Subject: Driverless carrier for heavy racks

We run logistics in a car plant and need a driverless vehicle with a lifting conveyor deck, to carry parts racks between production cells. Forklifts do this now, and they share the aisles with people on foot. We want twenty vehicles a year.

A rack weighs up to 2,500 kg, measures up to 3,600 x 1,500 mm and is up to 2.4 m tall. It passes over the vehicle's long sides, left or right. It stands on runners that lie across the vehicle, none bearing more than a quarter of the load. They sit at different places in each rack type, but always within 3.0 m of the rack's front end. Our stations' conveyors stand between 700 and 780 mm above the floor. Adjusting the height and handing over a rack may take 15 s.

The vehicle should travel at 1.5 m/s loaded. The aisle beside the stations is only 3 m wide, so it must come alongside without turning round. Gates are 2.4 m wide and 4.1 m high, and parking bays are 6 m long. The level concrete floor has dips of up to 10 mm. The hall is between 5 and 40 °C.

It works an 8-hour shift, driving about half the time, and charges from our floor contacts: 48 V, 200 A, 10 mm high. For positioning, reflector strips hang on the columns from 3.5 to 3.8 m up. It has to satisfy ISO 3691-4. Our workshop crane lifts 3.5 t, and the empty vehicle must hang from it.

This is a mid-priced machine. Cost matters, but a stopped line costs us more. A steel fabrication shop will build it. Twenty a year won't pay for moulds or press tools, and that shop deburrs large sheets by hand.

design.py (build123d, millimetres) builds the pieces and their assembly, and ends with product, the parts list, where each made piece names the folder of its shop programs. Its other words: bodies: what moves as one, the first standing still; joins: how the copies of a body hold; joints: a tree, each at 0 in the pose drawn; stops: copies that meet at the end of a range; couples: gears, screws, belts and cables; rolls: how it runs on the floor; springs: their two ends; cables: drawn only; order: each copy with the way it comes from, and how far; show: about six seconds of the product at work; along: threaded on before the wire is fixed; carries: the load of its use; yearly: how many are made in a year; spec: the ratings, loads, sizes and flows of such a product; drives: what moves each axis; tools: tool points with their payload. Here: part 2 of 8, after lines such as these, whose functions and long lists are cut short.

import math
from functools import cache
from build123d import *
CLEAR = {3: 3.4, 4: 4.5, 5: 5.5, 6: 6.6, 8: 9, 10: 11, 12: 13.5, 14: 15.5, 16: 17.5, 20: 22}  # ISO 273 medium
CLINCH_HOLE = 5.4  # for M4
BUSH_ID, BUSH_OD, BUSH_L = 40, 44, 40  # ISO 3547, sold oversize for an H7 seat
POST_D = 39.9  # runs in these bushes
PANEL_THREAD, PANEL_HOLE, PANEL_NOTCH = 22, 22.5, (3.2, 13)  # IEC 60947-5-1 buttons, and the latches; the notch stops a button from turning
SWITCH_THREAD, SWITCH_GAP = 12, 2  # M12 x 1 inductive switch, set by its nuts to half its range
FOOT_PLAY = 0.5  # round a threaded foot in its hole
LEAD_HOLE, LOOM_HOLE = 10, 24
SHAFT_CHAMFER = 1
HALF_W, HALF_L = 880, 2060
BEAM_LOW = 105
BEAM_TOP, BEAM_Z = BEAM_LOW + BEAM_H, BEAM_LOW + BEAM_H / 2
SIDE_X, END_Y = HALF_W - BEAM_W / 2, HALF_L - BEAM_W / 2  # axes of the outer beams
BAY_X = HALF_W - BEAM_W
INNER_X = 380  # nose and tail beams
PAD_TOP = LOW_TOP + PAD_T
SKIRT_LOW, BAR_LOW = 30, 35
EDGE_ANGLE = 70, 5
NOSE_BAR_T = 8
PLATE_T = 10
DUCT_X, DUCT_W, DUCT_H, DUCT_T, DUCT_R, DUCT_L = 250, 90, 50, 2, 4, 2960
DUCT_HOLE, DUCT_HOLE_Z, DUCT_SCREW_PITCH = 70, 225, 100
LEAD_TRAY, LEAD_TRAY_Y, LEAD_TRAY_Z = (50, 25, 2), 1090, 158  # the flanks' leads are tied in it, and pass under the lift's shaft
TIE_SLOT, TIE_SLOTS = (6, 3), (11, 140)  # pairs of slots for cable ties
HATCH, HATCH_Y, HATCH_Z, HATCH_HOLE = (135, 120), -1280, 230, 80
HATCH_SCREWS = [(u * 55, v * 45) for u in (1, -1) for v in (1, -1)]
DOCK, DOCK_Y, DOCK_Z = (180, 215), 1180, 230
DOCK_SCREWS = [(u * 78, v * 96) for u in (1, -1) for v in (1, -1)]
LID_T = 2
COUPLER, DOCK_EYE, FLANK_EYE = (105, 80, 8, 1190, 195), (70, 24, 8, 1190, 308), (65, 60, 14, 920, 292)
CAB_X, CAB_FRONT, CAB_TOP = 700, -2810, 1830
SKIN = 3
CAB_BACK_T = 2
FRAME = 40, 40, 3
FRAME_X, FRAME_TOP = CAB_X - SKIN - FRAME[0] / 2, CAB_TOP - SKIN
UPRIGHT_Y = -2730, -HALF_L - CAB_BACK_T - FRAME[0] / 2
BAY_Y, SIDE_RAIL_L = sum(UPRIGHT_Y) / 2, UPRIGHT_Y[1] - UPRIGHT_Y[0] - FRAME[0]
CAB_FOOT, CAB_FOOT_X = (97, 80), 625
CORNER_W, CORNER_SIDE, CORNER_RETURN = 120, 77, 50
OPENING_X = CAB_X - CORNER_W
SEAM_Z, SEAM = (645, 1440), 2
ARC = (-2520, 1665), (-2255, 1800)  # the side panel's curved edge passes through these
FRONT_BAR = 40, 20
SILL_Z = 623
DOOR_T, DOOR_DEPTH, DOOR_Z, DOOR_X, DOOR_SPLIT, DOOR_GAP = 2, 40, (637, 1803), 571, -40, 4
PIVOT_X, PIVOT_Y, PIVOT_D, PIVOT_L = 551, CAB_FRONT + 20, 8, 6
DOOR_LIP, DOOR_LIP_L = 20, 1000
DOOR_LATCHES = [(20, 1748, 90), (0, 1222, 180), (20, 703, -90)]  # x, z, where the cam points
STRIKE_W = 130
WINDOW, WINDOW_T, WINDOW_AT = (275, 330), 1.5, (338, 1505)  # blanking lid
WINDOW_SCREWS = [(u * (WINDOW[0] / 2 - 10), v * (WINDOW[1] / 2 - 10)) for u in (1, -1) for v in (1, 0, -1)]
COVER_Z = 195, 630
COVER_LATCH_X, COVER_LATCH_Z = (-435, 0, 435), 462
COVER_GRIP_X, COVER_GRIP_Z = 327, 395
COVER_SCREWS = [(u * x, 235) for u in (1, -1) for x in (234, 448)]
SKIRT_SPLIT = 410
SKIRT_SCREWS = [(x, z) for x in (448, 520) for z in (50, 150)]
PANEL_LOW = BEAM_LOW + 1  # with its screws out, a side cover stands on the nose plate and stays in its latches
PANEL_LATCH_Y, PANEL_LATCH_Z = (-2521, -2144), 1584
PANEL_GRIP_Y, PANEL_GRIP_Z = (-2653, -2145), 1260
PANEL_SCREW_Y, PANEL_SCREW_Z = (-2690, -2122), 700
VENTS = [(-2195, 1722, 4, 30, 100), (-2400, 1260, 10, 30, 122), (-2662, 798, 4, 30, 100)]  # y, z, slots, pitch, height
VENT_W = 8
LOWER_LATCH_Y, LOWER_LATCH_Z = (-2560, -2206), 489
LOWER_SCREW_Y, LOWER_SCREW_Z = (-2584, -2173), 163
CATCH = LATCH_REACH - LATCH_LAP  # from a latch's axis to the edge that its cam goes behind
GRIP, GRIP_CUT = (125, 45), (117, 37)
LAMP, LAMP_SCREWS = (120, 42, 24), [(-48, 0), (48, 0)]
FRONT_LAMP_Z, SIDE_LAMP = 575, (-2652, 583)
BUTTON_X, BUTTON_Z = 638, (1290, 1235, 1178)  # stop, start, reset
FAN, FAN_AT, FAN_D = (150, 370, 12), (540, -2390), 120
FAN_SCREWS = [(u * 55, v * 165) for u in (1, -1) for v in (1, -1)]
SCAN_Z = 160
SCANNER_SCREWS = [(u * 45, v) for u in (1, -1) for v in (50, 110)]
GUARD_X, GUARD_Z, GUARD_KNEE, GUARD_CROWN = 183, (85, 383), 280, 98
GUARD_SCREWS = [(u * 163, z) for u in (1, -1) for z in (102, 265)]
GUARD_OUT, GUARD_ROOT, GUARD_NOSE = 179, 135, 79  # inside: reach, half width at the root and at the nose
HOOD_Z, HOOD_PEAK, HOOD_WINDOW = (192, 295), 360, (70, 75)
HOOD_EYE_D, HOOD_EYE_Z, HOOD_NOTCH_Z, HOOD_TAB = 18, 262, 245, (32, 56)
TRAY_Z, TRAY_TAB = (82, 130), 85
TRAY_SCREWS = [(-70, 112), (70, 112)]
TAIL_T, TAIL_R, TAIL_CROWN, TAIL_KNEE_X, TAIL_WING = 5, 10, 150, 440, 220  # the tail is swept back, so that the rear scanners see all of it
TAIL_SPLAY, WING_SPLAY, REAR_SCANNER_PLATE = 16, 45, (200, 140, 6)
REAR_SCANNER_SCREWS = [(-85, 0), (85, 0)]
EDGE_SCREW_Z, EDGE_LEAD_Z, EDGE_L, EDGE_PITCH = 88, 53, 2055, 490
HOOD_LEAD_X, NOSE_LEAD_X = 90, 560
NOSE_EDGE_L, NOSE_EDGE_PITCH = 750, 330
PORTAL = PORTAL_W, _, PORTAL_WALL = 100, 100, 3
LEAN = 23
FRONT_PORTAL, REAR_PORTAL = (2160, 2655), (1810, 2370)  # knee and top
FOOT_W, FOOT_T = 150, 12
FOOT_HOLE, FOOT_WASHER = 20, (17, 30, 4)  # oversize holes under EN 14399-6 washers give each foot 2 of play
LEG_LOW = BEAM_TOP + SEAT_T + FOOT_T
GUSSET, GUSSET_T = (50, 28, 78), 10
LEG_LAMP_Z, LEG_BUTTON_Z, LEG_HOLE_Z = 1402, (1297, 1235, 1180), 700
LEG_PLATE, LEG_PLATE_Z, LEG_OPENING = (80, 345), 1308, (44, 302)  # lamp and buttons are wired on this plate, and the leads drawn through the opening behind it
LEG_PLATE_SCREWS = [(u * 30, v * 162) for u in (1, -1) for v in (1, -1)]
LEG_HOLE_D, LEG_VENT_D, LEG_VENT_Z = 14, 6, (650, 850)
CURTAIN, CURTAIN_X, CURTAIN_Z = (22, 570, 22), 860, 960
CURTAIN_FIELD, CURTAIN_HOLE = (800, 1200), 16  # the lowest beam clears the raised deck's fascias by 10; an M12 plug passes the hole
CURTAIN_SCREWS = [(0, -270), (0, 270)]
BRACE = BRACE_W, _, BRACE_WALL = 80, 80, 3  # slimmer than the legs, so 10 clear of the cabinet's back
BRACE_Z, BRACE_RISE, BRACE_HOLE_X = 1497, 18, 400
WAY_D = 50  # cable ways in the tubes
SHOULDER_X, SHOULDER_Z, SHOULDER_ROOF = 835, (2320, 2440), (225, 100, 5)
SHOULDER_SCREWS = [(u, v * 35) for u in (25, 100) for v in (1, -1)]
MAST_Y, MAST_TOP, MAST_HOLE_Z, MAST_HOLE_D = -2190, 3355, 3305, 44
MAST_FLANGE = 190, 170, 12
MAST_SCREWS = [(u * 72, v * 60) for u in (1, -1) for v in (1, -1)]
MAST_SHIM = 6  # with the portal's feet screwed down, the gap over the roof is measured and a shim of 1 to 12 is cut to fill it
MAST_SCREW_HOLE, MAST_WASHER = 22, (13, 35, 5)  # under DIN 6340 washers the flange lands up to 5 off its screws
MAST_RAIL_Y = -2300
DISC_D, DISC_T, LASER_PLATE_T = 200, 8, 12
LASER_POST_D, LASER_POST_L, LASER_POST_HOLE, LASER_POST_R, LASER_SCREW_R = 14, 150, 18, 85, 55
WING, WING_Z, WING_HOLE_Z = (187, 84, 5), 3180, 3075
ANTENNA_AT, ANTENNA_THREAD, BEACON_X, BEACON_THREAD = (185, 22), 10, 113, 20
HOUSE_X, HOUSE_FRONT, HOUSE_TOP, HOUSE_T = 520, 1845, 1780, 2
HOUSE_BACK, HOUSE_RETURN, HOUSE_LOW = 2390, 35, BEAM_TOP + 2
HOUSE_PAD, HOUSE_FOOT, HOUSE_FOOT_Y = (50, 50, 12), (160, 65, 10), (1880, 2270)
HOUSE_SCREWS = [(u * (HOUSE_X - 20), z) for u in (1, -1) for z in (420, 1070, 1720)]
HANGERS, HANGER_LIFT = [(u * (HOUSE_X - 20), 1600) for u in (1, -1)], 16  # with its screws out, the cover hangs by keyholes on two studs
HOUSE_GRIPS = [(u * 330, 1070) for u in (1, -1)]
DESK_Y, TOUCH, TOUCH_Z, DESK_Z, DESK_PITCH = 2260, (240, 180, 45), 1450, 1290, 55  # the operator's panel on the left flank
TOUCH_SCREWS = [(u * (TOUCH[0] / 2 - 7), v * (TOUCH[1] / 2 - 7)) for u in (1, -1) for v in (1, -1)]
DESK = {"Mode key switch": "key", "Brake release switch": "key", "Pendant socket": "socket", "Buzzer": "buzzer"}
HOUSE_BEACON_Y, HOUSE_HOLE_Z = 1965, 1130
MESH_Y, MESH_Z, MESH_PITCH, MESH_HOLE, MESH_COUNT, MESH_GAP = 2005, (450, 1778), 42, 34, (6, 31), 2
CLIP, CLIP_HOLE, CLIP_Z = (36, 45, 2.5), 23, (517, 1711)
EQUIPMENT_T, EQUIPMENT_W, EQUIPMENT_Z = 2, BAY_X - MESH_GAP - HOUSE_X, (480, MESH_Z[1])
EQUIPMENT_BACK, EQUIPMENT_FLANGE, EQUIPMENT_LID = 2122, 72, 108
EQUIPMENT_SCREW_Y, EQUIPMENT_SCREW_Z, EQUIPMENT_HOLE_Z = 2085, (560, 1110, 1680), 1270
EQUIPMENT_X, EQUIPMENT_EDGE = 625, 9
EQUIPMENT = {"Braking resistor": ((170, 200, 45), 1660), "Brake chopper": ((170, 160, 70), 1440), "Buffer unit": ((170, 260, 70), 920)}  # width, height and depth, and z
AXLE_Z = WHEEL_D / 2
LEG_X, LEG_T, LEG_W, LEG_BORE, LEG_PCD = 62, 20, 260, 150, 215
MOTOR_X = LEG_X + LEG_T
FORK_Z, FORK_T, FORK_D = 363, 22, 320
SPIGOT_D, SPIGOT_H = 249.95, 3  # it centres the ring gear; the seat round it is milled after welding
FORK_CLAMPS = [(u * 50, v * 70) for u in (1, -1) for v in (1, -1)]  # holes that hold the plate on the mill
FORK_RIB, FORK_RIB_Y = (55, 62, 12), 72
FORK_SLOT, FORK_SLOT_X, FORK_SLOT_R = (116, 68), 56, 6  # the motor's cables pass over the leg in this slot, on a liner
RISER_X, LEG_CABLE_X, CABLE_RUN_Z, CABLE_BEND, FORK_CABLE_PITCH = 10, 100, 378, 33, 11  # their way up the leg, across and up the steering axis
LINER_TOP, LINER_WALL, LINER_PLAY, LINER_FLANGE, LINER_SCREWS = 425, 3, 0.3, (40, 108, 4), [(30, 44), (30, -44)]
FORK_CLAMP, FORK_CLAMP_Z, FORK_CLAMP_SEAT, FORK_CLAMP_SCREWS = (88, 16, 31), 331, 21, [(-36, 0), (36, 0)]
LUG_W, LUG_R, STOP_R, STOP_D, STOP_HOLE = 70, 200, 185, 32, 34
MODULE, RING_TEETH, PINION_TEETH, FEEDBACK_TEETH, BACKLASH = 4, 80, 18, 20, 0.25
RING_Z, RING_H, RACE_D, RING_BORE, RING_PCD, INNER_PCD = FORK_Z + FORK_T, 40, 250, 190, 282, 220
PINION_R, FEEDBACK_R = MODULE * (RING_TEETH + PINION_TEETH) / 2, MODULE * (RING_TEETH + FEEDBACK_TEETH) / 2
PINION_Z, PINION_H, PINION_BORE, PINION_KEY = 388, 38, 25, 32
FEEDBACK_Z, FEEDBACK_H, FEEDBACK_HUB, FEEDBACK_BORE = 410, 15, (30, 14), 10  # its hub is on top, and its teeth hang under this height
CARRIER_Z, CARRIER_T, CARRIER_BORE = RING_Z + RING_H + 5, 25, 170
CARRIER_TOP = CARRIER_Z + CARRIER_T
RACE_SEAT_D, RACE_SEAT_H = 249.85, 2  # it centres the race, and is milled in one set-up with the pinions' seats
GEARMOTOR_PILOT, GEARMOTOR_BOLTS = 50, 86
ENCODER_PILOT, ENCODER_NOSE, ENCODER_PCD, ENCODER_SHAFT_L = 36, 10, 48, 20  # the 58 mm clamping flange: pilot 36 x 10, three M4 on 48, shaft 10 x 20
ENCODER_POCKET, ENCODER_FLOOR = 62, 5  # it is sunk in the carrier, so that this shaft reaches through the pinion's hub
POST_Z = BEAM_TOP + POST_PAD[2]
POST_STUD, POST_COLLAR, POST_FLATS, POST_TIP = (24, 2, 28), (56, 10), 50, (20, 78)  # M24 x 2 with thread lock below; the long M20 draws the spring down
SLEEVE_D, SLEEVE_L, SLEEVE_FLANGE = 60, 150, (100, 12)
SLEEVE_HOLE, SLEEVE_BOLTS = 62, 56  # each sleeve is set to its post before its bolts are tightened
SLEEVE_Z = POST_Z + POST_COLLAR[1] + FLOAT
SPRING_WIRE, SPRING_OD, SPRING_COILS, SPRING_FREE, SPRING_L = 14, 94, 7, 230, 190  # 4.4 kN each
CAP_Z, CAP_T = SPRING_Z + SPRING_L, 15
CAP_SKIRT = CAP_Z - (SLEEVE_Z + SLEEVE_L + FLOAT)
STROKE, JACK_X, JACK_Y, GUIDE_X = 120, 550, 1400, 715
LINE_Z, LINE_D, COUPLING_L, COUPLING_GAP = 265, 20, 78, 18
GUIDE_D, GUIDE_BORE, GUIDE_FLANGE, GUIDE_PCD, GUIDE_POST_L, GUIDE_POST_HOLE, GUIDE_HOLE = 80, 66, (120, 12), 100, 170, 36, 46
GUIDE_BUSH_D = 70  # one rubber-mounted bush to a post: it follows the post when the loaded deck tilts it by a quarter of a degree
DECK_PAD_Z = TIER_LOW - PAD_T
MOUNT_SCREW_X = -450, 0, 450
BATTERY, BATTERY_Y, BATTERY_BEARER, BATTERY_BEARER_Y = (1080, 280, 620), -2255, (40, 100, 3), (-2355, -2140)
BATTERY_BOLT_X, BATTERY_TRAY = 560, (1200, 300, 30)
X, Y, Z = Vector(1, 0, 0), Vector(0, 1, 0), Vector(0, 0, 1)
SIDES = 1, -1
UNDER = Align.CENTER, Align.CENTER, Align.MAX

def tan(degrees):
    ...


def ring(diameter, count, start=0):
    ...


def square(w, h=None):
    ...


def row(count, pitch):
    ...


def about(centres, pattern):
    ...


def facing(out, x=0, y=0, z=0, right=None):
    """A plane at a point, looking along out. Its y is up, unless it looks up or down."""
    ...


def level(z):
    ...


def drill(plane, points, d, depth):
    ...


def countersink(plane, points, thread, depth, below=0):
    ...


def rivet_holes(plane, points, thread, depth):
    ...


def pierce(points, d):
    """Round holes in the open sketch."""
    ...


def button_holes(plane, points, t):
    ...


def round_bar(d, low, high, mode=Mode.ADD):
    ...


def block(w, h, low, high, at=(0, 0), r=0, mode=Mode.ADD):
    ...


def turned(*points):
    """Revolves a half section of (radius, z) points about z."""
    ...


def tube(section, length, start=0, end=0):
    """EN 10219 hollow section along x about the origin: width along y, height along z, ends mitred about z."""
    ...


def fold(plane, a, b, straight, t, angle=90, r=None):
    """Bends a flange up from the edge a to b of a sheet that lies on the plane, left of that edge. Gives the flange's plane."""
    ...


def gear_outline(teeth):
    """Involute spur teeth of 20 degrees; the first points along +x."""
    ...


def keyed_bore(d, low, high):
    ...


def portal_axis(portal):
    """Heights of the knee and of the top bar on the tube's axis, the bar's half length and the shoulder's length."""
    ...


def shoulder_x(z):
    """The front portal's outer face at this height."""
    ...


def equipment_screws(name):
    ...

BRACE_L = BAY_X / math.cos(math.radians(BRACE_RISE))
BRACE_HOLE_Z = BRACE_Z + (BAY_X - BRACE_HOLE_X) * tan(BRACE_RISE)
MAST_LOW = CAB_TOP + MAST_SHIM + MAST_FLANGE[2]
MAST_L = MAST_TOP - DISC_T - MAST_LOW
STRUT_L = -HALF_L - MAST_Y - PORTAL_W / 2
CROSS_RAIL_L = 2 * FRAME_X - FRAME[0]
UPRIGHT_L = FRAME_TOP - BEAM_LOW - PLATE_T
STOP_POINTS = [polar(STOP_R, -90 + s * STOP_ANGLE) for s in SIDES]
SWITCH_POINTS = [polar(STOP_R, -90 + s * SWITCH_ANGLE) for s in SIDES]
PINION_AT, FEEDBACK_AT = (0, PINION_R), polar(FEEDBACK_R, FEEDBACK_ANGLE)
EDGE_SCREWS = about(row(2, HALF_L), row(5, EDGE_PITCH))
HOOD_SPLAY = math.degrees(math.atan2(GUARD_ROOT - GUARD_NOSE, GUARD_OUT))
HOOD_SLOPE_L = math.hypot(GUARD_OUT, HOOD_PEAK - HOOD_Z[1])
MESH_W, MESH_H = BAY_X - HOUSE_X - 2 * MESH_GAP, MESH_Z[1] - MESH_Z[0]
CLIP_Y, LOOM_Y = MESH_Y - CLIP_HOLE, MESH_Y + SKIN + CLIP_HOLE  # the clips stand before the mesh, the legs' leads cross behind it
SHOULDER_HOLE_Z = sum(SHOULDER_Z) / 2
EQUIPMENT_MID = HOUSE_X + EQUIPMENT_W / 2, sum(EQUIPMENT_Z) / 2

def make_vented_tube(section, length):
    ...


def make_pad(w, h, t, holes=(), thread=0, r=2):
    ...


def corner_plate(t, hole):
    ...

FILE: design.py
@cache
def make_tail_plate():
    """It lies on its crown: y runs up from its middle, z forward."""
    high, turn = BEAM_TOP - BAR_LOW, WING_SPLAY - TAIL_SPLAY
    first, second = [(TAIL_R + TAIL_T) * tan(angle / 2) for angle in (TAIL_SPLAY, turn)]
    x, splay = TAIL_CROWN - first, (TAIL_KNEE_X - TAIL_CROWN) / math.cos(math.radians(TAIL_SPLAY)) - first - second
    with BuildPart() as plate:
        block(2 * x, high, 0, TAIL_T)
        for s in SIDES:
            cheek = fold(Plane.XY, (s * x, -s * high / 2), (s * x, s * high / 2), splay, TAIL_T, TAIL_SPLAY, TAIL_R)
            wing = fold(cheek, (high / 2, splay), (-high / 2, splay), TAIL_WING - second, TAIL_T, turn, TAIL_R)
            seat = wing.from_local_coords((0, TAIL_WING / 2 - second)) + Y * (BEAM_Z - BAR_LOW - high / 2)
            rivet_holes(Plane(seat, x_dir=wing.y_dir, z_dir=-wing.z_dir), REAR_SCANNER_SCREWS, 8, TAIL_T)
    return plate.part


@cache
def make_edge_angle():
    leg, t = EDGE_ANGLE
    with BuildPart() as angle:
        with BuildSketch(Plane.YZ):
            Polygon((0, 0), (leg, 0), (leg, t), (t, t), (t, leg), (0, leg), align=None)
        extrude(amount=HALF_L, both=True)
        drill(facing(-Y, z=BEAM_LOW - EDGE_SCREW_Z), EDGE_SCREWS, 6, t)
        drill(facing(-Y, z=BEAM_LOW - EDGE_LEAD_Z), row(2, HALF_L), LEAD_HOLE, t)
    return angle.part


@cache
def make_nose_bar():
    high = BEAM_LOW - PLATE_T - BAR_LOW
    with BuildPart() as bar:
        with BuildSketch():
            with Locations((0, BAR_LOW + high / 2 - EDGE_SCREW_Z)):
                RectangleRounded(NOSE_EDGE_L, high, 2)
            pierce([(0, EDGE_LEAD_Z - EDGE_SCREW_Z)], LEAD_HOLE)
        extrude(amount=NOSE_BAR_T)
        drill(level(NOSE_BAR_T), row(3, NOSE_EDGE_PITCH), 6, NOSE_BAR_T)
    return bar.part


def make_inner_skirt():
    return make_pad(SKIRT_SPLIT - GUARD_X - 2 * SEAM, COVER_Z[0] - SEAM - SKIRT_LOW, SKIN)


@cache
def make_outer_skirt():
    top, step = COVER_Z[0] - SEAM, BEAM_LOW - 1
    with BuildPart() as skirt:
        with BuildSketch():
            Polygon((SKIRT_SPLIT, SKIRT_LOW), (CAB_X, SKIRT_LOW), (CAB_X, step), (OPENING_X - SEAM, step),
                    (OPENING_X - SEAM, top), (SKIRT_SPLIT, top), align=None)
            pierce(SKIRT_SCREWS, CLEAR[6])
        extrude(amount=SKIN)
    return skirt.part


def make_hatch():
    return make_pad(*HATCH, LID_T, tuple(HATCH_SCREWS), CLEAR[4])


@cache
def make_docking_plate():
    with BuildPart() as plate:
        with BuildSketch():
            RectangleRounded(*DOCK, 3)
            pierce(DOCK_SCREWS, CLEAR[4])
            for w, h, _, y, z in (COUPLER, DOCK_EYE):
                with Locations((y - DOCK_Y, z - DOCK_Z)):
                    RectangleRounded(w + 2, h + 2, 3, mode=Mode.SUBTRACT)
        extrude(amount=LID_T)
    return plate.part


def channel(length, width, height, t, r=None):
    """A folded U along x, open upward."""
    bend = t + (r or t)
    x, y = length / 2, width / 2 - bend
    block(2 * x, 2 * y, 0, t)
    for s in SIDES:
        fold(Plane.XY, (s * x, s * y), (-s * x, s * y), height - bend, t, r=r)


@cache
def make_cable_duct():
    with BuildPart() as duct:
        channel(DUCT_L, DUCT_W, DUCT_H, DUCT_T, DUCT_R)
        drill(level(DUCT_T), about(row(3, JACK_Y), row(2, DUCT_SCREW_PITCH)), CLEAR[5], DUCT_T)
    return duct.part


@cache
def make_lead_tray():
    """A tab at each end is folded up and welded to a side beam."""
    w, h, t = LEAD_TRAY
    x, y = BAY_X - 2 * t, w / 2 - 2 * t
    with BuildPart() as tray:
        channel(2 * x, *LEAD_TRAY)
        for s in SIDES:
            fold(Plane.XY, (s * x, -s * (y - t)), (s * x, s * (y - t)), h - 2 * t, t)
        with BuildSketch() as slots:
            with Locations(*about(row(*TIE_SLOTS), [(0, s * w / 4) for s in SIDES])):
                Rectangle(*TIE_SLOT)
        extrude(slots.sketch, amount=t, mode=Mode.SUBTRACT)
    return tray.part


# ---------------------------------------------------------------- scanner guard
@cache
def make_guard_back():
    half = [(GUARD_X, GUARD_Z[0]), (GUARD_X, GUARD_KNEE), (GUARD_CROWN, GUARD_Z[1])]
    with BuildPart() as back:
        with BuildSketch():
            Polygon(*half, *[(-x, z) for x, z in half[::-1]], align=None)
            pierce(GUARD_SCREWS + about([(0, SCAN_Z)], SCANNER_SCREWS), CLEAR[6])
            pierce([(0, SCAN_Z + 80)], WAY_D)
            pierce([(HOOD_LEAD_X, HOOD_EYE_Z)], LEAD_HOLE)
        extrude(amount=SKIN)
        drill(level(SKIN), TRAY_SCREWS, CLEAR[6], SKIN)
    return back.part


@cache
def make_hood_wall():
    high, angle = HOOD_Z[1] - HOOD_Z[0], 90 - HOOD_SPLAY
    back = SKIN * tan(angle / 2)
    x, straight = GUARD_NOSE - back, math.hypot(GUARD_OUT, GUARD_ROOT - GUARD_NOSE) - back
    with BuildPart() as wall:
        with BuildSketch():
            Rectangle(2 * x, high)
            with Locations((0, -high / 2)):
                RectangleRounded(HOOD_WINDOW[0], 2 * (HOOD_Z[1] - HOOD_NOTCH_Z), 6, mode=Mode.SUBTRACT)
        extrude(amount=SKIN)
        for s in SIDES:
            fold(Plane.XY, (s * x, -s * high / 2), (s * x, s * high / 2), straight, SKIN, angle)
    return wall.part


def make_sensor_tab():
    return make_pad(*HOOD_TAB, SKIN, ((0, (HOOD_TAB[1] - HOOD_TAB[0]) / 2),), HOOD_EYE_D + FOOT_PLAY, 6)


@cache
def make_hood_roof():
    with BuildPart() as roof:
        with BuildSketch():
            Rectangle(2 * GUARD_NOSE, HOOD_SLOPE_L, align=(Align.CENTER, Align.MIN))
            RectangleRounded(HOOD_WINDOW[0], 2 * HOOD_WINDOW[1], 6, mode=Mode.SUBTRACT)
        extrude(amount=SKIN)
    return roof.part


def facet_plane():
    """The slanted facet between the hood's roof and its right wall, from the nose corner."""
    nose = Vector(GUARD_NOSE, CAB_FRONT - GUARD_OUT, HOOD_Z[1])
    root, peak = Vector(GUARD_ROOT, CAB_FRONT, HOOD_Z[1]), Vector(GUARD_NOSE, CAB_FRONT, HOOD_PEAK)
    return Plane(nose, x_dir=root - nose, z_dir=(root - nose).cross(peak - nose)), root, peak


@cache
def make_hood_facet():
    plane, *corners = facet_plane()
    root, peak = [Vector(plane.to_local_coords(p).X, plane.to_local_coords(p).Y) for p in corners]
    with BuildPart() as facet:
        with BuildSketch():
            Polygon(root * 0.06, root * 0.995, peak * 0.995, peak * 0.06, align=None)  # the weld fills the tip
        extrude(amount=SKIN)
    return facet.part


@cache
def make_guard_tray():
    bend, straight = 2 * SKIN, TRAY_Z[1] - TRAY_Z[0] - 2 * SKIN
    nose, root = GUARD_NOSE - SKIN, GUARD_ROOT - bend
    corners = [(-nose, SKIN - GUARD_OUT), (nose, SKIN - GUARD_OUT), (root, -bend), (-root, -bend)]
    with BuildPart() as tray:
        with BuildSketch():
            Polygon(*corners, align=None)
        extrude(amount=SKIN)
        for a, b in [(corners[k - 1], corners[k]) for k in range(3)] + [((TRAY_TAB, -bend), (-TRAY_TAB, -bend))]:
            fold(Plane.XY, a, b, straight, SKIN)
        rivet_holes(facing(Y), [(x, z - TRAY_Z[0]) for x, z in TRAY_SCREWS], 6, SKIN)
    return tray.part


@cache
def make_scanner_plate():
    w, h, t = REAR_SCANNER_PLATE
    with BuildPart() as plate:
        with BuildSketch():
            RectangleRounded(w, h, 8)
            pierce(REAR_SCANNER_SCREWS, CLEAR[8])
        extrude(amount=t)
        countersink(facing(-Z, right=-X), about([(0, SCAN_Z - BEAM_Z)], SCANNER_SCREWS), 6, t)
    return plate.part


# ---------------------------------------------------------------- cabinet weldment
def make_upright():
    return make_vented_tube(FRAME, UPRIGHT_L)


def make_side_rail():
    return make_vented_tube(FRAME, SIDE_RAIL_L)


@cache
def make_fixing_rail(length, xs):
    with BuildPart() as rail:
        tube(FRAME, length)
        rivet_holes(level(FRAME[1] / 2), [(x, 0) for x in xs], 6, FRAME[2])
    return rail.part


def make_waist_rail():
    return make_fixing_rail(SIDE_RAIL_L, tuple(y - BAY_Y for y in PANEL_SCREW_Y))


def make_sill_rail():
    return make_fixing_rail(SIDE_RAIL_L, tuple(y - BAY_Y for y in LOWER_SCREW_Y))


def make_cross_rail():
    return make_fixing_rail(CROSS_RAIL_L, MOUNT_SCREW_X)


@cache
def make_battery_bearer():
    _, h, wall = BATTERY_BEARER
    with BuildPart() as bearer:
        tube(BATTERY_BEARER, 2 * FRAME_X + FRAME[0] / 2)
        rivet_holes(level(h / 2), row(2, 2 * BATTERY_BOLT_X), 8, wall)
    return bearer.part


@cache
def make_front_bar():
    with BuildPart() as bar:
        Box(2 * OPENING_X, *FRONT_BAR)
        offset = PIVOT_Y - (CAB_FRONT + SKIN + FRONT_BAR[0] / 2)
        drill(level(FRONT_BAR[1] / 2), [(s * PIVOT_X, offset) for s in SIDES], 6, FRONT_BAR[1])
    return bar.part


def make_cabinet_foot():
    return make_pad(*CAB_FOOT, PLATE_T, ((CAB_FOOT_X - (CAB_X - SKIN - CAB_FOOT[0] / 2), 0),), CLEAR[10])


@cache
def make_mast_seat():
    with BuildPart() as seat:
        with BuildSketch():
            with Locations((0, (MAST_RAIL_Y + UPRIGHT_Y[1]) / 2 - MAST_Y)):
                RectangleRounded(MAST_FLANGE[0], UPRIGHT_Y[1] - MAST_RAIL_Y - FRAME[0], 2)
            Circle(DUCT_HOLE / 2, mode=Mode.SUBTRACT)
        extrude(amount=MAST_FLANGE[2])
        drill(level(MAST_FLANGE[2]), MAST_SCREWS, 12, MAST_FLANGE[2])
    return seat.part


def make_strike():
    return make_pad(STRIKE_W, strike_height(), SKIN)


def strike_height():
    """It reaches from its bar to behind the cam, at the top latch and at the bottom one."""
    return max(FRAME_TOP - FRONT_BAR[1] - DOOR_LATCHES[0][1], DOOR_LATCHES[-1][1] - SILL_Z - FRONT_BAR[1] // 2) - CATCH


def corner_skin(low, high, side=1, cheek=False, buttons=False):
    """A folded corner of the cabinet. It lies on its flank: x runs aft from the front face, y up from its lower edge, or down if side is 1."""
    bend, h = 2 * SKIN, high - low
    with BuildPart() as skin:
        with BuildSketch():
            with BuildLine():
                if cheek:
                    (y1, z1), (y2, z2) = [(y - CAB_FRONT, z - low) for y, z in ARC]
                    aft = -HALF_L - CAB_FRONT
                    ThreePointArc((CORNER_SIDE, 0), (y1, z1), (y2, z2))
                    Polyline((y2, z2), (aft, z2), (aft, h), (bend, h), (bend, 0), (CORNER_SIDE, 0))
                else:
                    Polyline((bend, 0), (CORNER_SIDE, 0), (CORNER_SIDE, h), (bend, h), close=True)
            make_face()
        extrude(amount=SKIN, dir=Z)
        front = fold(Plane.XY, (bend, h), (bend, 0), CORNER_W - 2 * bend, SKIN)
        fold(front, (h / 2, CORNER_W - 2 * bend), (-h / 2, CORNER_W - 2 * bend), CORNER_RETURN - bend, SKIN)
        if buttons:
            button_holes(facing(-X, right=Z), [(CAB_X - BUTTON_X, z - low) for z in BUTTON_Z], SKIN)
        if side > 0:
            mirror(about=Plane.XZ, mode=Mode.REPLACE)
    return skin.part


@cache
def make_lower_corner():
    return corner_skin(BEAM_LOW + 1, SEAM_Z[0] - SEAM / 2, -1)


@cache
def make_button_corner(side):
    return corner_skin(SEAM_Z[0] + SEAM / 2, SEAM_Z[1] - SEAM / 2, side, buttons=True)


@cache
def make_cheek(side):
    return corner_skin(SEAM_Z[1] + SEAM / 2, FRAME_TOP, side, cheek=True)


@cache
def make_cabinet_roof():
    middle = (CAB_FRONT - HALF_L) / 2
    mast, fan = [(0, MAST_Y - middle)], [(FAN_AT[0], FAN_AT[1] - middle)]
    with BuildPart() as roof:
        with BuildSketch():
            RectangleRounded(2 * CAB_X, -HALF_L - CAB_FRONT, 2 * SKIN)
            pierce(mast, DUCT_HOLE)
            pierce(about(mast, MAST_SCREWS), CLEAR[12])
            pierce(fan, FAN_D + 2)
        extrude(amount=SKIN)
        rivet_holes(level(SKIN), about(fan, FAN_SCREWS), 6, SKIN)
    return roof.part


@cache
def make_cabinet_back():
    low = BEAM_TOP + SEAM
    with BuildPart() as back:
        with BuildSketch():
            Rectangle(2 * (CAB_X - SKIN), FRAME_TOP - low, align=(Align.CENTER, Align.MIN))
            pierce([(s * BRACE_HOLE_X, BRACE_HOLE_Z - low) for s in SIDES], DUCT_HOLE)
        extrude(amount=CAB_BACK_T)
    return back.part


# ---------------------------------------------------------------- doors and covers
def door_pan(left, right, lip=False):
    """A door from x = left to right, lying on its face; y runs down from its middle."""
    bend = 2 * DOOR_T
    x0, x1, y = left + bend, right - bend, (DOOR_Z[1] - DOOR_Z[0]) / 2 - bend
    with BuildSketch() as face:
        Polygon((x0, -y), (x1, -y), (x1, y), (x0, y), align=None)
    extrude(face.sketch, amount=DOOR_T)
    for a, b in (((x0, -y), (x1, -y)), ((x1, y), (x0, y)), ((x0, y), (x0, -y))):
        fold(Plane.XY, a, b, DOOR_DEPTH - bend, DOOR_T)
    if lip:
        flange = fold(Plane.XY, (x1, -DOOR_LIP_L / 2), (x1, DOOR_LIP_L / 2), DOOR_DEPTH - bend - DOOR_T, DOOR_T)
        edge = DOOR_DEPTH - bend - DOOR_T
        fold(flange, (DOOR_LIP_L / 2, edge), (-DOOR_LIP_L / 2, edge), DOOR_LIP, DOOR_T, -90)
    else:
        fold(Plane.XY, (x1, -y), (x1, y), DOOR_DEPTH - bend, DOOR_T)
    for s in SIDES:
        drill(facing(s * Y, -PIVOT_X if lip else PIVOT_X, s * (y + bend), PIVOT_Y - CAB_FRONT), [(0, 0)], PIVOT_D + 0.3, DOOR_T)


@cache
def make_left_door():
    with BuildPart() as door:
        door_pan(-DOOR_X, DOOR_SPLIT - DOOR_GAP / 2, lip=True)
    return door.part


@cache
def make_right_door():
    middle = sum(DOOR_Z) / 2
    window = WINDOW_AT[0], middle - WINDOW_AT[1]
    with BuildPart() as door:
        door_pan(DOOR_SPLIT + DOOR_GAP / 2, DOOR_X)
        drill(level(DOOR_T), [(x, middle - z) for x, z, _ in DOOR_LATCHES], PANEL_HOLE, DOOR_T)
        block(WINDOW[0] - 40, WINDOW[1] - 40, 0, DOOR_T, at=window, r=6, mode=Mode.SUBTRACT)
        drill(level(DOOR_T), about([window], WINDOW_SCREWS), CLINCH_HOLE, DOOR_T)
    return door.part


def make_window_lid():
    return make_pad(*WINDOW, WINDOW_T, tuple(WINDOW_SCREWS), CLEAR[4])


def lamp_holes(plane, t, upright=False):
    drill(plane, [(v, u) if upright else (u, v) for u, v in LAMP_SCREWS], 3, t)
    drill(plane, [(0, 0)], LEAD_HOLE, t)


@cache
def make_front_cover():
    x = OPENING_X - SEAM
    half = [(x, COVER_Z[1]), (x, COVER_Z[0]), (GUARD_X + SEAM, COVER_Z[0]), (GUARD_X + SEAM, GUARD_KNEE + 1), (GUARD_CROWN + 1, GUARD_Z[1] + SEAM)]
    with BuildPart() as cover:
        with BuildSketch():
            Polygon(*half[::-1], *[(-u, v) for u, v in half], align=None)
            pierce([(u, COVER_LATCH_Z) for u in COVER_LATCH_X], PANEL_HOLE)
            pierce(COVER_SCREWS, CLEAR[6])
            with Locations(*[(s * COVER_GRIP_X, COVER_GRIP_Z) for s in SIDES]):
                RectangleRounded(*GRIP_CUT, 2, mode=Mode.SUBTRACT)
        extrude(amount=SKIN)
        lamp_holes(facing(Z, 0, FRONT_LAMP_Z, SKIN), SKIN)
    return cover.part


@cache
def make_side_panel():
    """x runs aft from the cabinet's front, y is the height."""
    fore, aft, low = CORNER_SIDE + SEAM, -HALF_L - CAB_FRONT, SEAM_Z[0] + SEAM / 2
    along = lambda ys, z: [(y - CAB_FRONT, z) for y in ys]
    (y1, z1), (y2, z2) = [(y - CAB_FRONT + 1, z - SEAM) for y, z in ARC]
    with BuildPart() as panel:
        with BuildSketch():
            with BuildLine():
                Polyline((fore, SEAM_Z[1]), (fore, low), (aft, low), (aft, z2), (y2, z2))
                ThreePointArc((y2, z2), (y1, z1), (fore, SEAM_Z[1]))
            make_face()
            pierce(along(PANEL_LATCH_Y, PANEL_LATCH_Z), PANEL_HOLE)
            pierce(along(PANEL_SCREW_Y, PANEL_SCREW_Z), CLEAR[6])
            with Locations(*along(PANEL_GRIP_Y, PANEL_GRIP_Z)):
                RectangleRounded(*GRIP_CUT, 2, rotation=90, mode=Mode.SUBTRACT)
            for y, z, slots, pitch, high in VENTS:
                with Locations(*about(along([y], z), row(slots, pitch))):
                    SlotOverall(high, VENT_W, rotation=90, mode=Mode.SUBTRACT)
        extrude(amount=SKIN, dir=Z)
    return panel.part


@cache
def make_side_cover():
    fore, aft, top = CORNER_SIDE + SEAM, -HALF_L - SEAM - CAB_FRONT, SEAM_Z[0] - SEAM / 2
    along = lambda ys, z: [(y - CAB_FRONT, z) for y in ys]
    with BuildPart() as cover:
        with BuildSketch():
            Polygon((fore, PANEL_LOW), (aft, PANEL_LOW), (aft, top), (fore, top), align=None)
            pierce(along(LOWER_LATCH_Y, LOWER_LATCH_Z), PANEL_HOLE)
            pierce(along(LOWER_SCREW_Y, LOWER_SCREW_Z), CLEAR[6])
        extrude(amount=SKIN)
        lamp_holes(facing(Z, SIDE_LAMP[0] - CAB_FRONT, SIDE_LAMP[1], SKIN), SKIN)
    return cover.part


# ---------------------------------------------------------------- portals and mast
@cache
def make_portal_leg(portal, deck_side):
    """x runs up the leg, y outward; deck_side is the z of the face that looks along the deck."""
    knee, half = portal_axis(portal)[0], PORTAL_W / 2
    middle = (LEG_LOW + knee) / 2
    up = lambda zs: [(z - middle, 0) for z in zs]
    outer, inner = facing(Y, y=half, right=X), facing(-Y, y=-half, right=X)
    deck = facing(deck_side * Z, CURTAIN_Z - middle, CURTAIN_X - SIDE_X, deck_side * half)
    with BuildPart() as leg:
        tube(PORTAL, knee - LEG_LOW, 0, LEAN / 2)
        with BuildSketch(outer):
            with Locations(*up([LEG_PLATE_Z])):
                SlotOverall(*LEG_OPENING[::-1])
        extrude(amount=-PORTAL_WALL, mode=Mode.SUBTRACT)
        drill(outer, about(up([LEG_PLATE_Z]), [(v, u) for u, v in LEG_PLATE_SCREWS]), 4, PORTAL_WALL)
        drill(outer, up([LEG_HOLE_Z]), LEG_HOLE_D, PORTAL_WALL)
        drill(outer, up(LEG_VENT_Z), LEG_VENT_D, PORTAL_WALL)
        drill(deck, [(v, u) for u, v in CURTAIN_SCREWS], 4, PORTAL_WALL)
        drill(deck, [(0, 0)], CURTAIN_HOLE, PORTAL_WALL)
        if portal == FRONT_PORTAL:
            drill(inner, up([BRACE_Z]), DUCT_HOLE, PORTAL_WALL)
        else:
            rivet_holes(inner, [(z - middle, deck_side * (END_Y - CLIP_Y)) for z in CLIP_Z], 6, PORTAL_WALL)
            drill(inner, [(HOUSE_HOLE_Z - middle, deck_side * (END_Y - LOOM_Y))], LOOM_HOLE, PORTAL_WALL)
    return leg.part


@cache
def make_leg_plate():
    with BuildPart() as plate:
        with BuildSketch():
            RectangleRounded(*LEG_PLATE, 4)
            pierce(LEG_PLATE_SCREWS, CLEAR[4])
        extrude(amount=SKIN)
        button_holes(level(SKIN), [(0, z - LEG_PLATE_Z) for z in LEG_BUTTON_Z], SKIN)
        lamp_holes(facing(Z, 0, LEG_LAMP_Z - LEG_PLATE_Z, SKIN), SKIN, upright=True)
    return plate.part


@cache
def make_shoulder(portal):
    knee, top, _, length = portal_axis(portal)
    with BuildPart() as shoulder:
        tube(PORTAL, length, -LEAN / 2, (90 - LEAN) / 2)
        if portal == FRONT_PORTAL:
            rise = SHOULDER_HOLE_Z - (knee + top) / 2 - PORTAL_W / 2 * math.sin(math.radians(LEAN))
            drill(facing(Y, rise / math.cos(math.radians(LEAN)), PORTAL_W / 2), [(0, 0)], LOOM_HOLE, PORTAL_WALL)
    return shoulder.part


@cache
def make_top_bar(portal):
    with BuildPart() as bar:
        tube(PORTAL, 2 * portal_axis(portal)[2], -(90 - LEAN) / 2, (90 - LEAN) / 2)
    return bar.part


@cache
def make_brace(side):
    """x runs from the leg up to the middle, y upward."""
    with BuildPart() as brace:
        tube(BRACE, BRACE_L, BRACE_RISE, BRACE_RISE)
        along = (BAY_X / 2 - BRACE_HOLE_X) / math.cos(math.radians(BRACE_RISE))
        drill(facing(-side * Z, along, 0, -side * BRACE_W / 2), [(0, 0)], WAY_D, BRACE_WALL)
    return brace.part


@cache
def make_portal_foot():
    return corner_plate(FOOT_T, FOOT_HOLE)


@cache
def make_gusset():
    reach, knee, high = GUSSET
    with BuildPart() as gusset:
        with BuildSketch():
            Polygon((0, 0), (reach, 0), (reach, knee), (3, high), (0, high), align=None)
        extrude(amount=GUSSET_T)
    return gusset.part


@cache
def make_shoulder_web():
    low, high = SHOULDER_Z
    with BuildPart() as web:
        with BuildSketch():
            Polygon((shoulder_x(low) - SHOULDER_X, low - high), (0, low - high), (0, 0), (shoulder_x(high) - SHOULDER_X, 0), align=None)
        extrude(amount=SHOULDER_ROOF[2])
    return web.part


@cache
def make_shoulder_roof():
    w, h, t = SHOULDER_ROOF
    with BuildPart() as roof:
        with BuildSketch():
            with Locations((shoulder_x(SHOULDER_Z[1]) - SHOULDER_X + w / 2, 0)):
                RectangleRounded(w, h, 5)
            pierce(SHOULDER_SCREWS, CLEAR[5])
        extrude(amount=t)
    return roof.part


@cache
def make_mast():
    """x runs up the mast, z aft."""
    middle = MAST_LOW + MAST_L / 2
    with BuildPart() as mast:
        tube(PORTAL, MAST_L)
        drill(level(PORTAL_W / 2), [(MAST_HOLE_Z - middle, 0)], MAST_HOLE_D, PORTAL_W)
        drill(facing(-Y, WING_HOLE_Z - middle, -PORTAL_W / 2), [(0, 0)], LOOM_HOLE, PORTAL_WALL)
    return mast.part


def make_mast_strut():
    return make_vented_tube(PORTAL, STRUT_L)


@cache
def make_mast_plate(t, hole):
    with BuildPart() as plate:
        with BuildSketch():
            RectangleRounded(*MAST_FLANGE[:2], 10)
            Circle(DUCT_HOLE / 2, mode=Mode.SUBTRACT)
            pierce(MAST_SCREWS, hole)
        extrude(amount=t)
    return plate.part


def make_mast_flange():
    return make_mast_plate(MAST_FLANGE[2], MAST_SCREW_HOLE)

def make_mast_shim():
    return make_mast_plate(MAST_SHIM, CLEAR[12])


@cache
def make_mast_disc(t, laser=False):
    with BuildPart() as disc:
        with BuildSketch():
            Circle(DISC_D / 2)
        extrude(amount=t)
        drill(level(t), ring(2 * LASER_POST_R, 3, 30) + (ring(2 * LASER_SCREW_R, 3, 90) if laser else []), CLEAR[6], t)
    return disc.part


@cache
def make_laser_post():
    r = LASER_POST_D / 2
    with BuildPart() as post:
        turned((0, 0), (r - 0.5, 0), (r, 0.5), (r, LASER_POST_L - 0.5), (r - 0.5, LASER_POST_L), (0, LASER_POST_L))
        for end in (facing(-Z), level(LASER_POST_L)):
            drill(end, [(0, 0)], 6, LASER_POST_HOLE)
    return post.part


@cache
def make_mast_wing(beacon):
    w, h, t = WING
    with BuildPart() as wing:
        with BuildSketch():
            with Locations((PORTAL_W / 2 + w / 2, 0)):
                RectangleRounded(w, h, 2)
        extrude(amount=t)
        drill(level(t), [ANTENNA_AT], ANTENNA_THREAD + FOOT_PLAY, t)
        if beacon:
            drill(level(t), [(BEACON_X, 0)], BEACON_THREAD + FOOT_PLAY, t)
    return wing.part


# ---------------------------------------------------------------- rear housing
@cache
def make_rear_wall():
    """It lies on its face: y runs down from its middle, z aft."""
    bend, h, deep = 2 * HOUSE_T, HOUSE_TOP - HOUSE_T - HOUSE_LOW, HOUSE_BACK - HOUSE_FRONT
    middle, x = HOUSE_LOW + h / 2, HOUSE_X - bend
    with BuildPart() as wall:
        with BuildSketch():
            Rectangle(2 * x, h)
        extrude(amount=HOUSE_T)
        for s in SIDES:
            flank = fold(Plane.XY, (s * x, -s * h / 2), (s * x, s * h / 2), deep - 2 * bend, HOUSE_T)
            fold(flank, (h / 2, deep - 2 * bend), (-h / 2, deep - 2 * bend), HOUSE_RETURN - bend, HOUSE_T)
            outside = lambda y: facing(s * X, s * HOUSE_X, middle, y - HOUSE_FRONT, right=-Y)
            rivet_holes(outside(CLIP_Y), [(z, 0) for z in CLIP_Z], 6, HOUSE_T)
            drill(outside(LOOM_Y), [(HOUSE_HOLE_Z, 0)], LOOM_HOLE, HOUSE_T)
            drill(outside(EQUIPMENT_SCREW_Y), [(z, 0) for z in EQUIPMENT_SCREW_Z], CLEAR[6], HOUSE_T)
            drill(outside(EQUIPMENT_SCREW_Y), [(EQUIPMENT_HOLE_Z, 0)], LOOM_HOLE, HOUSE_T)
        rivet_holes(level(deep), [(u, middle - z) for u, z in HOUSE_SCREWS + HANGERS], 6, HOUSE_T)
        desk = facing(-X, -HOUSE_X, middle, DESK_Y - HOUSE_FRONT, right=-Z)
        drill(desk, about([(0, TOUCH_Z)], TOUCH_SCREWS), CLINCH_HOLE, HOUSE_T)
        drill(desk, [(0, TOUCH_Z)], WAY_D, HOUSE_T)
        button_holes(desk, about([(0, DESK_Z)], row(len(DESK), DESK_PITCH)), HOUSE_T)
    return wall.part


@cache
def make_rear_roof():
    deep = HOUSE_BACK - HOUSE_FRONT
    with BuildPart() as roof:
        with BuildSketch():
            RectangleRounded(2 * HOUSE_X, deep, 2 * HOUSE_T)
        extrude(amount=HOUSE_T)
        drill(level(HOUSE_T), [(0, HOUSE_BEACON_Y - HOUSE_FRONT - deep / 2)], BEACON_THREAD + FOOT_PLAY, HOUSE_T)
    return roof.part


@cache
def make_rear_cover():
    _, _, slots, pitch, high = VENTS[1]
    with BuildPart() as cover:
        with BuildSketch():
            with Locations((0, (HOUSE_TOP + HOUSE_LOW) / 2)):
                RectangleRounded(2 * HOUSE_X - 4 * HOUSE_T, HOUSE_TOP - HOUSE_LOW, 3)
            pierce(HOUSE_SCREWS, CLEAR[6])
            pierce(about(HANGERS, [(0, -HANGER_LIFT)]), 14)
            with Locations(*about(HANGERS, [(0, -HANGER_LIFT / 2)])):
                SlotCenterToCenter(HANGER_LIFT, PIVOT_D + 0.6, rotation=90, mode=Mode.SUBTRACT)
            with Locations(*HOUSE_GRIPS):
                RectangleRounded(*GRIP_CUT, 2, mode=Mode.SUBTRACT)
            with Locations(*about([(0, HOUSE_SCREWS[0][1] + 150), (0, HOUSE_SCREWS[2][1] - 100)], row(slots, pitch))):
                SlotOverall(high, VENT_W, rotation=90, mode=Mode.SUBTRACT)
        extrude(amount=LID_T)
    return cover.part


def make_housing_foot():
    return make_pad(*HOUSE_FOOT, ((INNER_X - (HOUSE_X - HOUSE_T - HOUSE_FOOT[0] / 2), 0),), CLEAR[10], 2 * HOUSE_T)


def make_housing_rail():
    return make_fixing_rail(2 * (HOUSE_X - HOUSE_T), MOUNT_SCREW_X)


@cache
def make_mesh_guard():
    bolts = [(s * (MESH_W / 2 + MESH_GAP - CLIP_HOLE), z - sum(MESH_Z) / 2) for s in SIDES for z in CLIP_Z]
    cells = [(u, v) for u, _ in row(MESH_COUNT[0], MESH_PITCH) for v, _ in row(MESH_COUNT[1], MESH_PITCH)]
    with BuildPart() as mesh:
        with BuildSketch():
            Rectangle(MESH_W, MESH_H)
            with Locations(*[c for c in cells if min(math.dist(c, b) for b in bolts) > MESH_HOLE]):
                Rectangle(MESH_HOLE, MESH_HOLE, mode=Mode.SUBTRACT)
            pierce(bolts, CLEAR[6])
        extrude(amount=SKIN)
    return mesh.part


@cache
def make_equipment_tray(side):
    """It lies on its back: y runs up from its middle, z forward to the mesh."""
    t, (middle_x, middle_z) = EQUIPMENT_T, EQUIPMENT_MID
    bend = 2 * t
    x, y = EQUIPMENT_W / 2 - bend, (EQUIPMENT_Z[1] - EQUIPMENT_Z[0]) / 2 - bend
    with BuildPart() as tray:
        with BuildSketch():
            Rectangle(2 * x, 2 * y)
            with Locations(*square(2 * x, 2 * y)):
                Rectangle(2 * t, 2 * t, mode=Mode.SUBTRACT)  # bend reliefs
        extrude(amount=t)
        for s in SIDES:
            fold(Plane.XY, (s * x, s * (t - y)), (s * x, s * (y - t)), EQUIPMENT_FLANGE - bend, t)
            fold(Plane.XY, (s * (x - t), s * y), (s * (t - x), s * y), EQUIPMENT_LID - bend, t)
        for name, (_, z) in EQUIPMENT.items():
            rivet_holes(level(t), about([(side * (EQUIPMENT_X - middle_x), z - middle_z)], equipment_screws(name)), 6, t)
        flank = facing(-side * X, -side * EQUIPMENT_W / 2, -middle_z, EQUIPMENT_BACK - EQUIPMENT_SCREW_Y, right=Y)
        rivet_holes(flank, [(z, 0) for z in EQUIPMENT_SCREW_Z], 6, t)
        drill(flank, [(EQUIPMENT_HOLE_Z, 0)], LOOM_HOLE + 3, t)  # round the nose of the housing's bush
    return tray.part


def angle_bracket(width, foot, high, t):
    """A folded angle: the foot lies along +y from the heel, the upright rises along z."""
    with BuildSketch() as base:
        Polygon((-width / 2, 2 * t), (width / 2, 2 * t), (width / 2, foot), (-width / 2, foot), align=None)
    extrude(base.sketch, amount=t)
    fold(Plane.XY, (-width / 2, 2 * t), (width / 2, 2 * t), high - 2 * t, t)


@cache
def make_mesh_clip():
    leg, width, t = CLIP
    with BuildPart() as clip:
        angle_bracket(width, leg, leg, t)
        drill(level(t), [(0, CLIP_HOLE)], CLEAR[6], t)
        rivet_holes(facing(-Y), [(0, CLIP_HOLE)], 6, t)
    return clip.part


# ---------------------------------------------------------------- drive unit
@cache
def make_fork_plate():
    with BuildPart() as plate:
        with BuildSketch():
            Circle(FORK_D / 2)
            Rectangle(LUG_W, LUG_R, align=(Align.CENTER, Align.MAX))
        extrude(amount=FORK_T)
        round_bar(SPIGOT_D, FORK_T, FORK_T + SPIGOT_H)
        block(*FORK_SLOT, 0, FORK_T + SPIGOT_H, at=(FORK_SLOT_X, 0), r=FORK_SLOT_R, mode=Mode.SUBTRACT)
        drill(level(FORK_T), ring(RING_PCD, 8, 22.5), 10, FORK_T)
        drill(level(FORK_T), [(0, -STOP_R)], 16, FORK_T)
        drill(level(FORK_T + SPIGOT_H), LINER_SCREWS, 5, 12)
        drill(level(FORK_T + SPIGOT_H), FORK_CLAMPS, CLEAR[6], FORK_T + SPIGOT_H)
    return plate.part


@cache
def make_fork_leg():
    high = FORK_Z - AXLE_Z
    with BuildPart() as leg:
        with BuildSketch():
            Circle(LEG_W / 2)
            Rectangle(LEG_W, high, align=(Align.CENTER, Align.MIN))
            Circle(LEG_BORE / 2, mode=Mode.SUBTRACT)
        extrude(amount=LEG_T)
        drill(level(LEG_T), ring(LEG_PCD, 8), CLEAR[10], LEG_T)
        drill(level(LEG_T), ring(LEG_PCD, 4, 22.5), 10, LEG_T)
        drill(level(LEG_T), about([(0, FORK_CLAMP_Z - AXLE_Z)], FORK_CLAMP_SCREWS), 4, 14)
    return leg.part


@cache
def make_fork_rib():
    reach, drop, t = FORK_RIB
    with BuildPart() as rib:
        with BuildSketch():
            Polygon((0, 0), (0, -drop), (t, -drop), (reach, -t), (reach, 0), align=None)
        extrude(amount=t)
    return rib.part


@cache
def make_cable_liner():
    """A trough that lines the fork's slot, covers the leg's edge and keeps the cables off the tyre; z runs up from the plate's underside."""
    w, h = [size - 2 * LINER_PLAY for size in FORK_SLOT]
    plate, top, run, corner = FORK_T + SPIGOT_H, LINER_TOP - FORK_Z, CABLE_RUN_Z - FORK_Z, FORK_SLOT_R - LINER_PLAY
    left, right, bed, flare = FORK_SLOT_X - w / 2, FORK_SLOT_X + w / 2 - LINER_WALL, FORK_CABLE_PITCH / 2, 4
    back, floor, mouth, r, spout = RISER_X - bed, run - bed, run - CABLE_BEND, CABLE_BEND - bed, left + w - MOTOR_X - LINER_PLAY
    with BuildPart() as liner:
        block(w, h, 0, plate, at=(FORK_SLOT_X, 0), r=corner)
        block(w / 2, h, plate, top, at=(left + w / 4, 0), r=corner)
        block(spout, h, mouth, 0, at=(left + w - spout / 2, 0), r=corner)
        block(*LINER_FLANGE[:2], plate, plate + LINER_FLANGE[2], at=(LINER_SCREWS[0][0], 0), r=corner)
        with BuildSketch(Plane.XZ) as way:
            with BuildLine():
                RadiusArc((back - flare, top), (back, top - flare), flare)
                Line((back, top - flare), (back, floor + r))
                RadiusArc((back, floor + r), (back + r, floor), -r)
                Line((back + r, floor), (LEG_CABLE_X - CABLE_BEND, floor))
                RadiusArc((LEG_CABLE_X - CABLE_BEND, floor), (LEG_CABLE_X - bed, mouth), r)
                Polyline((LEG_CABLE_X - bed, mouth), (right, mouth), (right, top), (back - flare, top))
            make_face()
        extrude(way.sketch, amount=h / 2 - LINER_WALL, both=True, mode=Mode.SUBTRACT)
        drill(level(plate + LINER_FLANGE[2]), LINER_SCREWS, CLEAR[5], LINER_FLANGE[2])
    return liner.part


@cache
def make_carrier(seated=True):
    end, ear, fore, aft = INNER_X + SLEEVE_D, SLEEVE_D, -FORK_D / 2 + 20, PINION_R + 75
    half = [(RACE_D / 2, fore), (end, -ear), (end, ear), (75, aft)]
    top = level(CARRIER_T)
    with BuildPart() as carrier:
        with BuildSketch() as outline:
            Polygon(*half, *[(-x, y) for x, y in half[::-1]], align=None)
            fillet(outline.vertices(), 40)
            Circle(CARRIER_BORE / 2, mode=Mode.SUBTRACT)
        extrude(amount=CARRIER_T)
        if seated:
            round_bar(RACE_SEAT_D, 0, RACE_SEAT_H, Mode.SUBTRACT)
            drill(top, [FEEDBACK_AT], ENCODER_POCKET, CARRIER_T - ENCODER_FLOOR)
        for points, d in ((row(2, 2 * INNER_X), SLEEVE_HOLE), (about(row(2, 2 * INNER_X), square(SLEEVE_BOLTS)), CLEAR[8]),
                          ([PINION_AT], GEARMOTOR_PILOT), ([FEEDBACK_AT], ENCODER_PILOT), (STOP_POINTS, CLEAR[16]),
                          (ring(INNER_PCD, 8, 22.5), CLEAR[10]), (about([PINION_AT], square(GEARMOTOR_BOLTS)), 8),
                          (about([FEEDBACK_AT], ring(ENCODER_PCD, 3)), CLEAR[4]), (SWITCH_POINTS, SWITCH_THREAD)):
            drill(top, points, d, CARRIER_T)
    return carrier.part


@cache
def make_steering_stop():
    with BuildPart() as stop:
        Cylinder(STOP_D / 2, CARRIER_Z - FORK_Z, align=UNDER)
        chamfer(stop.edges().filter_by(GeomType.CIRCLE), SHAFT_CHAMFER)
        drill(level(0), [(0, 0)], 16, STOP_HOLE)
    return stop.part


@cache
def make_steering_pinion():
    with BuildPart() as pinion:
        extrude(gear_outline(PINION_TEETH), amount=PINION_H, dir=Z)
        keyed_bore(PINION_BORE, 0, PINION_H)
    return pinion.part


@cache
def make_feedback_pinion():
    hub_d, hub_h = FEEDBACK_HUB
    with BuildPart() as pinion:
        extrude(gear_outline(FEEDBACK_TEETH), amount=FEEDBACK_H, dir=Z)
        round_bar(hub_d, -hub_h, 0)
        round_bar(FEEDBACK_BORE, -hub_h, FEEDBACK_H, Mode.SUBTRACT)
        drill(facing(X, hub_d / 2, 0, -hub_h / 2), [(0, 0)], 4, hub_d / 2)
    return pinion.part


def post_outline():
    """Half section of a suspension post, from the collar's underside."""
    (stud, _, stud_l), (collar, collar_h), (tip, tip_l), top = POST_STUD, POST_COLLAR, POST_TIP, CAP_Z - POST_Z
    return [(stud / 2 - 1.5, -stud_l), (stud / 2, 1.5 - stud_l), (stud / 2, -4), (stud / 2 - 1.5, -4), (stud / 2 - 1.5, 0), (collar / 2, 0), (collar / 2, collar_h),
            (POST_D / 2 - 0.5, collar_h), (POST_D / 2 - 0.5, collar_h + 3), (POST_D / 2, collar_h + 3), (POST_D / 2, top - 1), (POST_D / 2 - 1, top), (tip / 2 - 1.8, top), (tip / 2 - 1.8, top + 5), (tip / 2, top + 5),
            (tip / 2, top + tip_l - 2), (tip / 2 - 2, top + tip_l)]


@cache
def make_suspension_post():
    outline = post_outline()
    with BuildPart() as post:
        turned((0, outline[0][1]), *outline, (0, outline[-1][1]))
        for s in SIDES:
            block(10, POST_COLLAR[0], 0, POST_COLLAR[1], at=(s * (POST_FLATS / 2 + 5), 0), mode=Mode.SUBTRACT)
    return post.part


@cache
def make_guide_sleeve():
    r, bore, seat = SLEEVE_D / 2, BUSH_OD / 2, CARRIER_TOP - SLEEVE_Z
    flange, t = SLEEVE_FLANGE
    with BuildPart() as sleeve:
        turned((bore + 1, 0), (r - 1, 0), (r, 1), (r, seat), (flange / 2, seat), (flange / 2, seat + t), (r, seat + t),
               (r, SLEEVE_L - 1), (r - 1, SLEEVE_L), (bore + 1, SLEEVE_L), (bore, SLEEVE_L - 1), (bore, 1))
        drill(level(seat + t), square(SLEEVE_BOLTS), 8, t)
    return sleeve.part


@cache
def make_spring_cap():
    r, bore, hole, flange = SLEEVE_D / 2, BUSH_ID / 2 + 0.5, CLEAR[POST_TIP[0]] / 2, SLEEVE_FLANGE[0] / 2
    with BuildPart() as cap:
        turned((bore + 1, -CAP_SKIRT), (r - 1, -CAP_SKIRT), (r, 1 - CAP_SKIRT), (r, 0), (flange, 0), (flange, CAP_T - 1), (flange - 1, CAP_T),
               (hole, CAP_T), (hole, 0), (bore, 0), (bore, 1 - CAP_SKIRT))
    return cap.part


@cache
def make_suspension_spring():
    with BuildPart() as spring:
        round_bar(SPRING_OD, 0, SPRING_L)
        round_bar(SPRING_OD - 2 * SPRING_WIRE, 0, SPRING_L, Mode.SUBTRACT)
    return spring.part


# ---------------------------------------------------------------- lift
@cache
def make_line_shaft(length):
    with BuildPart() as shaft:
        Cylinder(LINE_D / 2, length)
        chamfer(shaft.edges().filter_by(GeomType.CIRCLE), SHAFT_CHAMFER)
    return shaft.part


@cache
def make_guide_housing():
    (flange, t), high, r, bore, seat = GUIDE_FLANGE, DECK_PAD_Z - PAD_TOP, GUIDE_D / 2, GUIDE_BORE / 2, GUIDE_BUSH_D / 2
    shoulder = high - BUSH_L - 1
    with BuildPart() as housing:
        turned((bore + 1, 0), (flange / 2, 0), (flange / 2, t), (r, t), (r, high - 1), (r - 1, high), (seat + 1, high), (seat, high - 1), (seat, shoulder), (bore, shoulder), (bore, 1))
        drill(level(t), ring(GUIDE_PCD, 4, 45), CLEAR[8], t)
    return housing.part


@cache
def make_guide_post():
    r = POST_D / 2
    with BuildPart() as post:
        turned((0, 0), (r - 0.5, 0), (r, -0.5), (r, 2 - GUIDE_POST_L), (r - 2, -GUIDE_POST_L), (0, -GUIDE_POST_L))
        drill(level(0), [(0, 0)], 16, GUIDE_POST_HOLE)
    return post.part
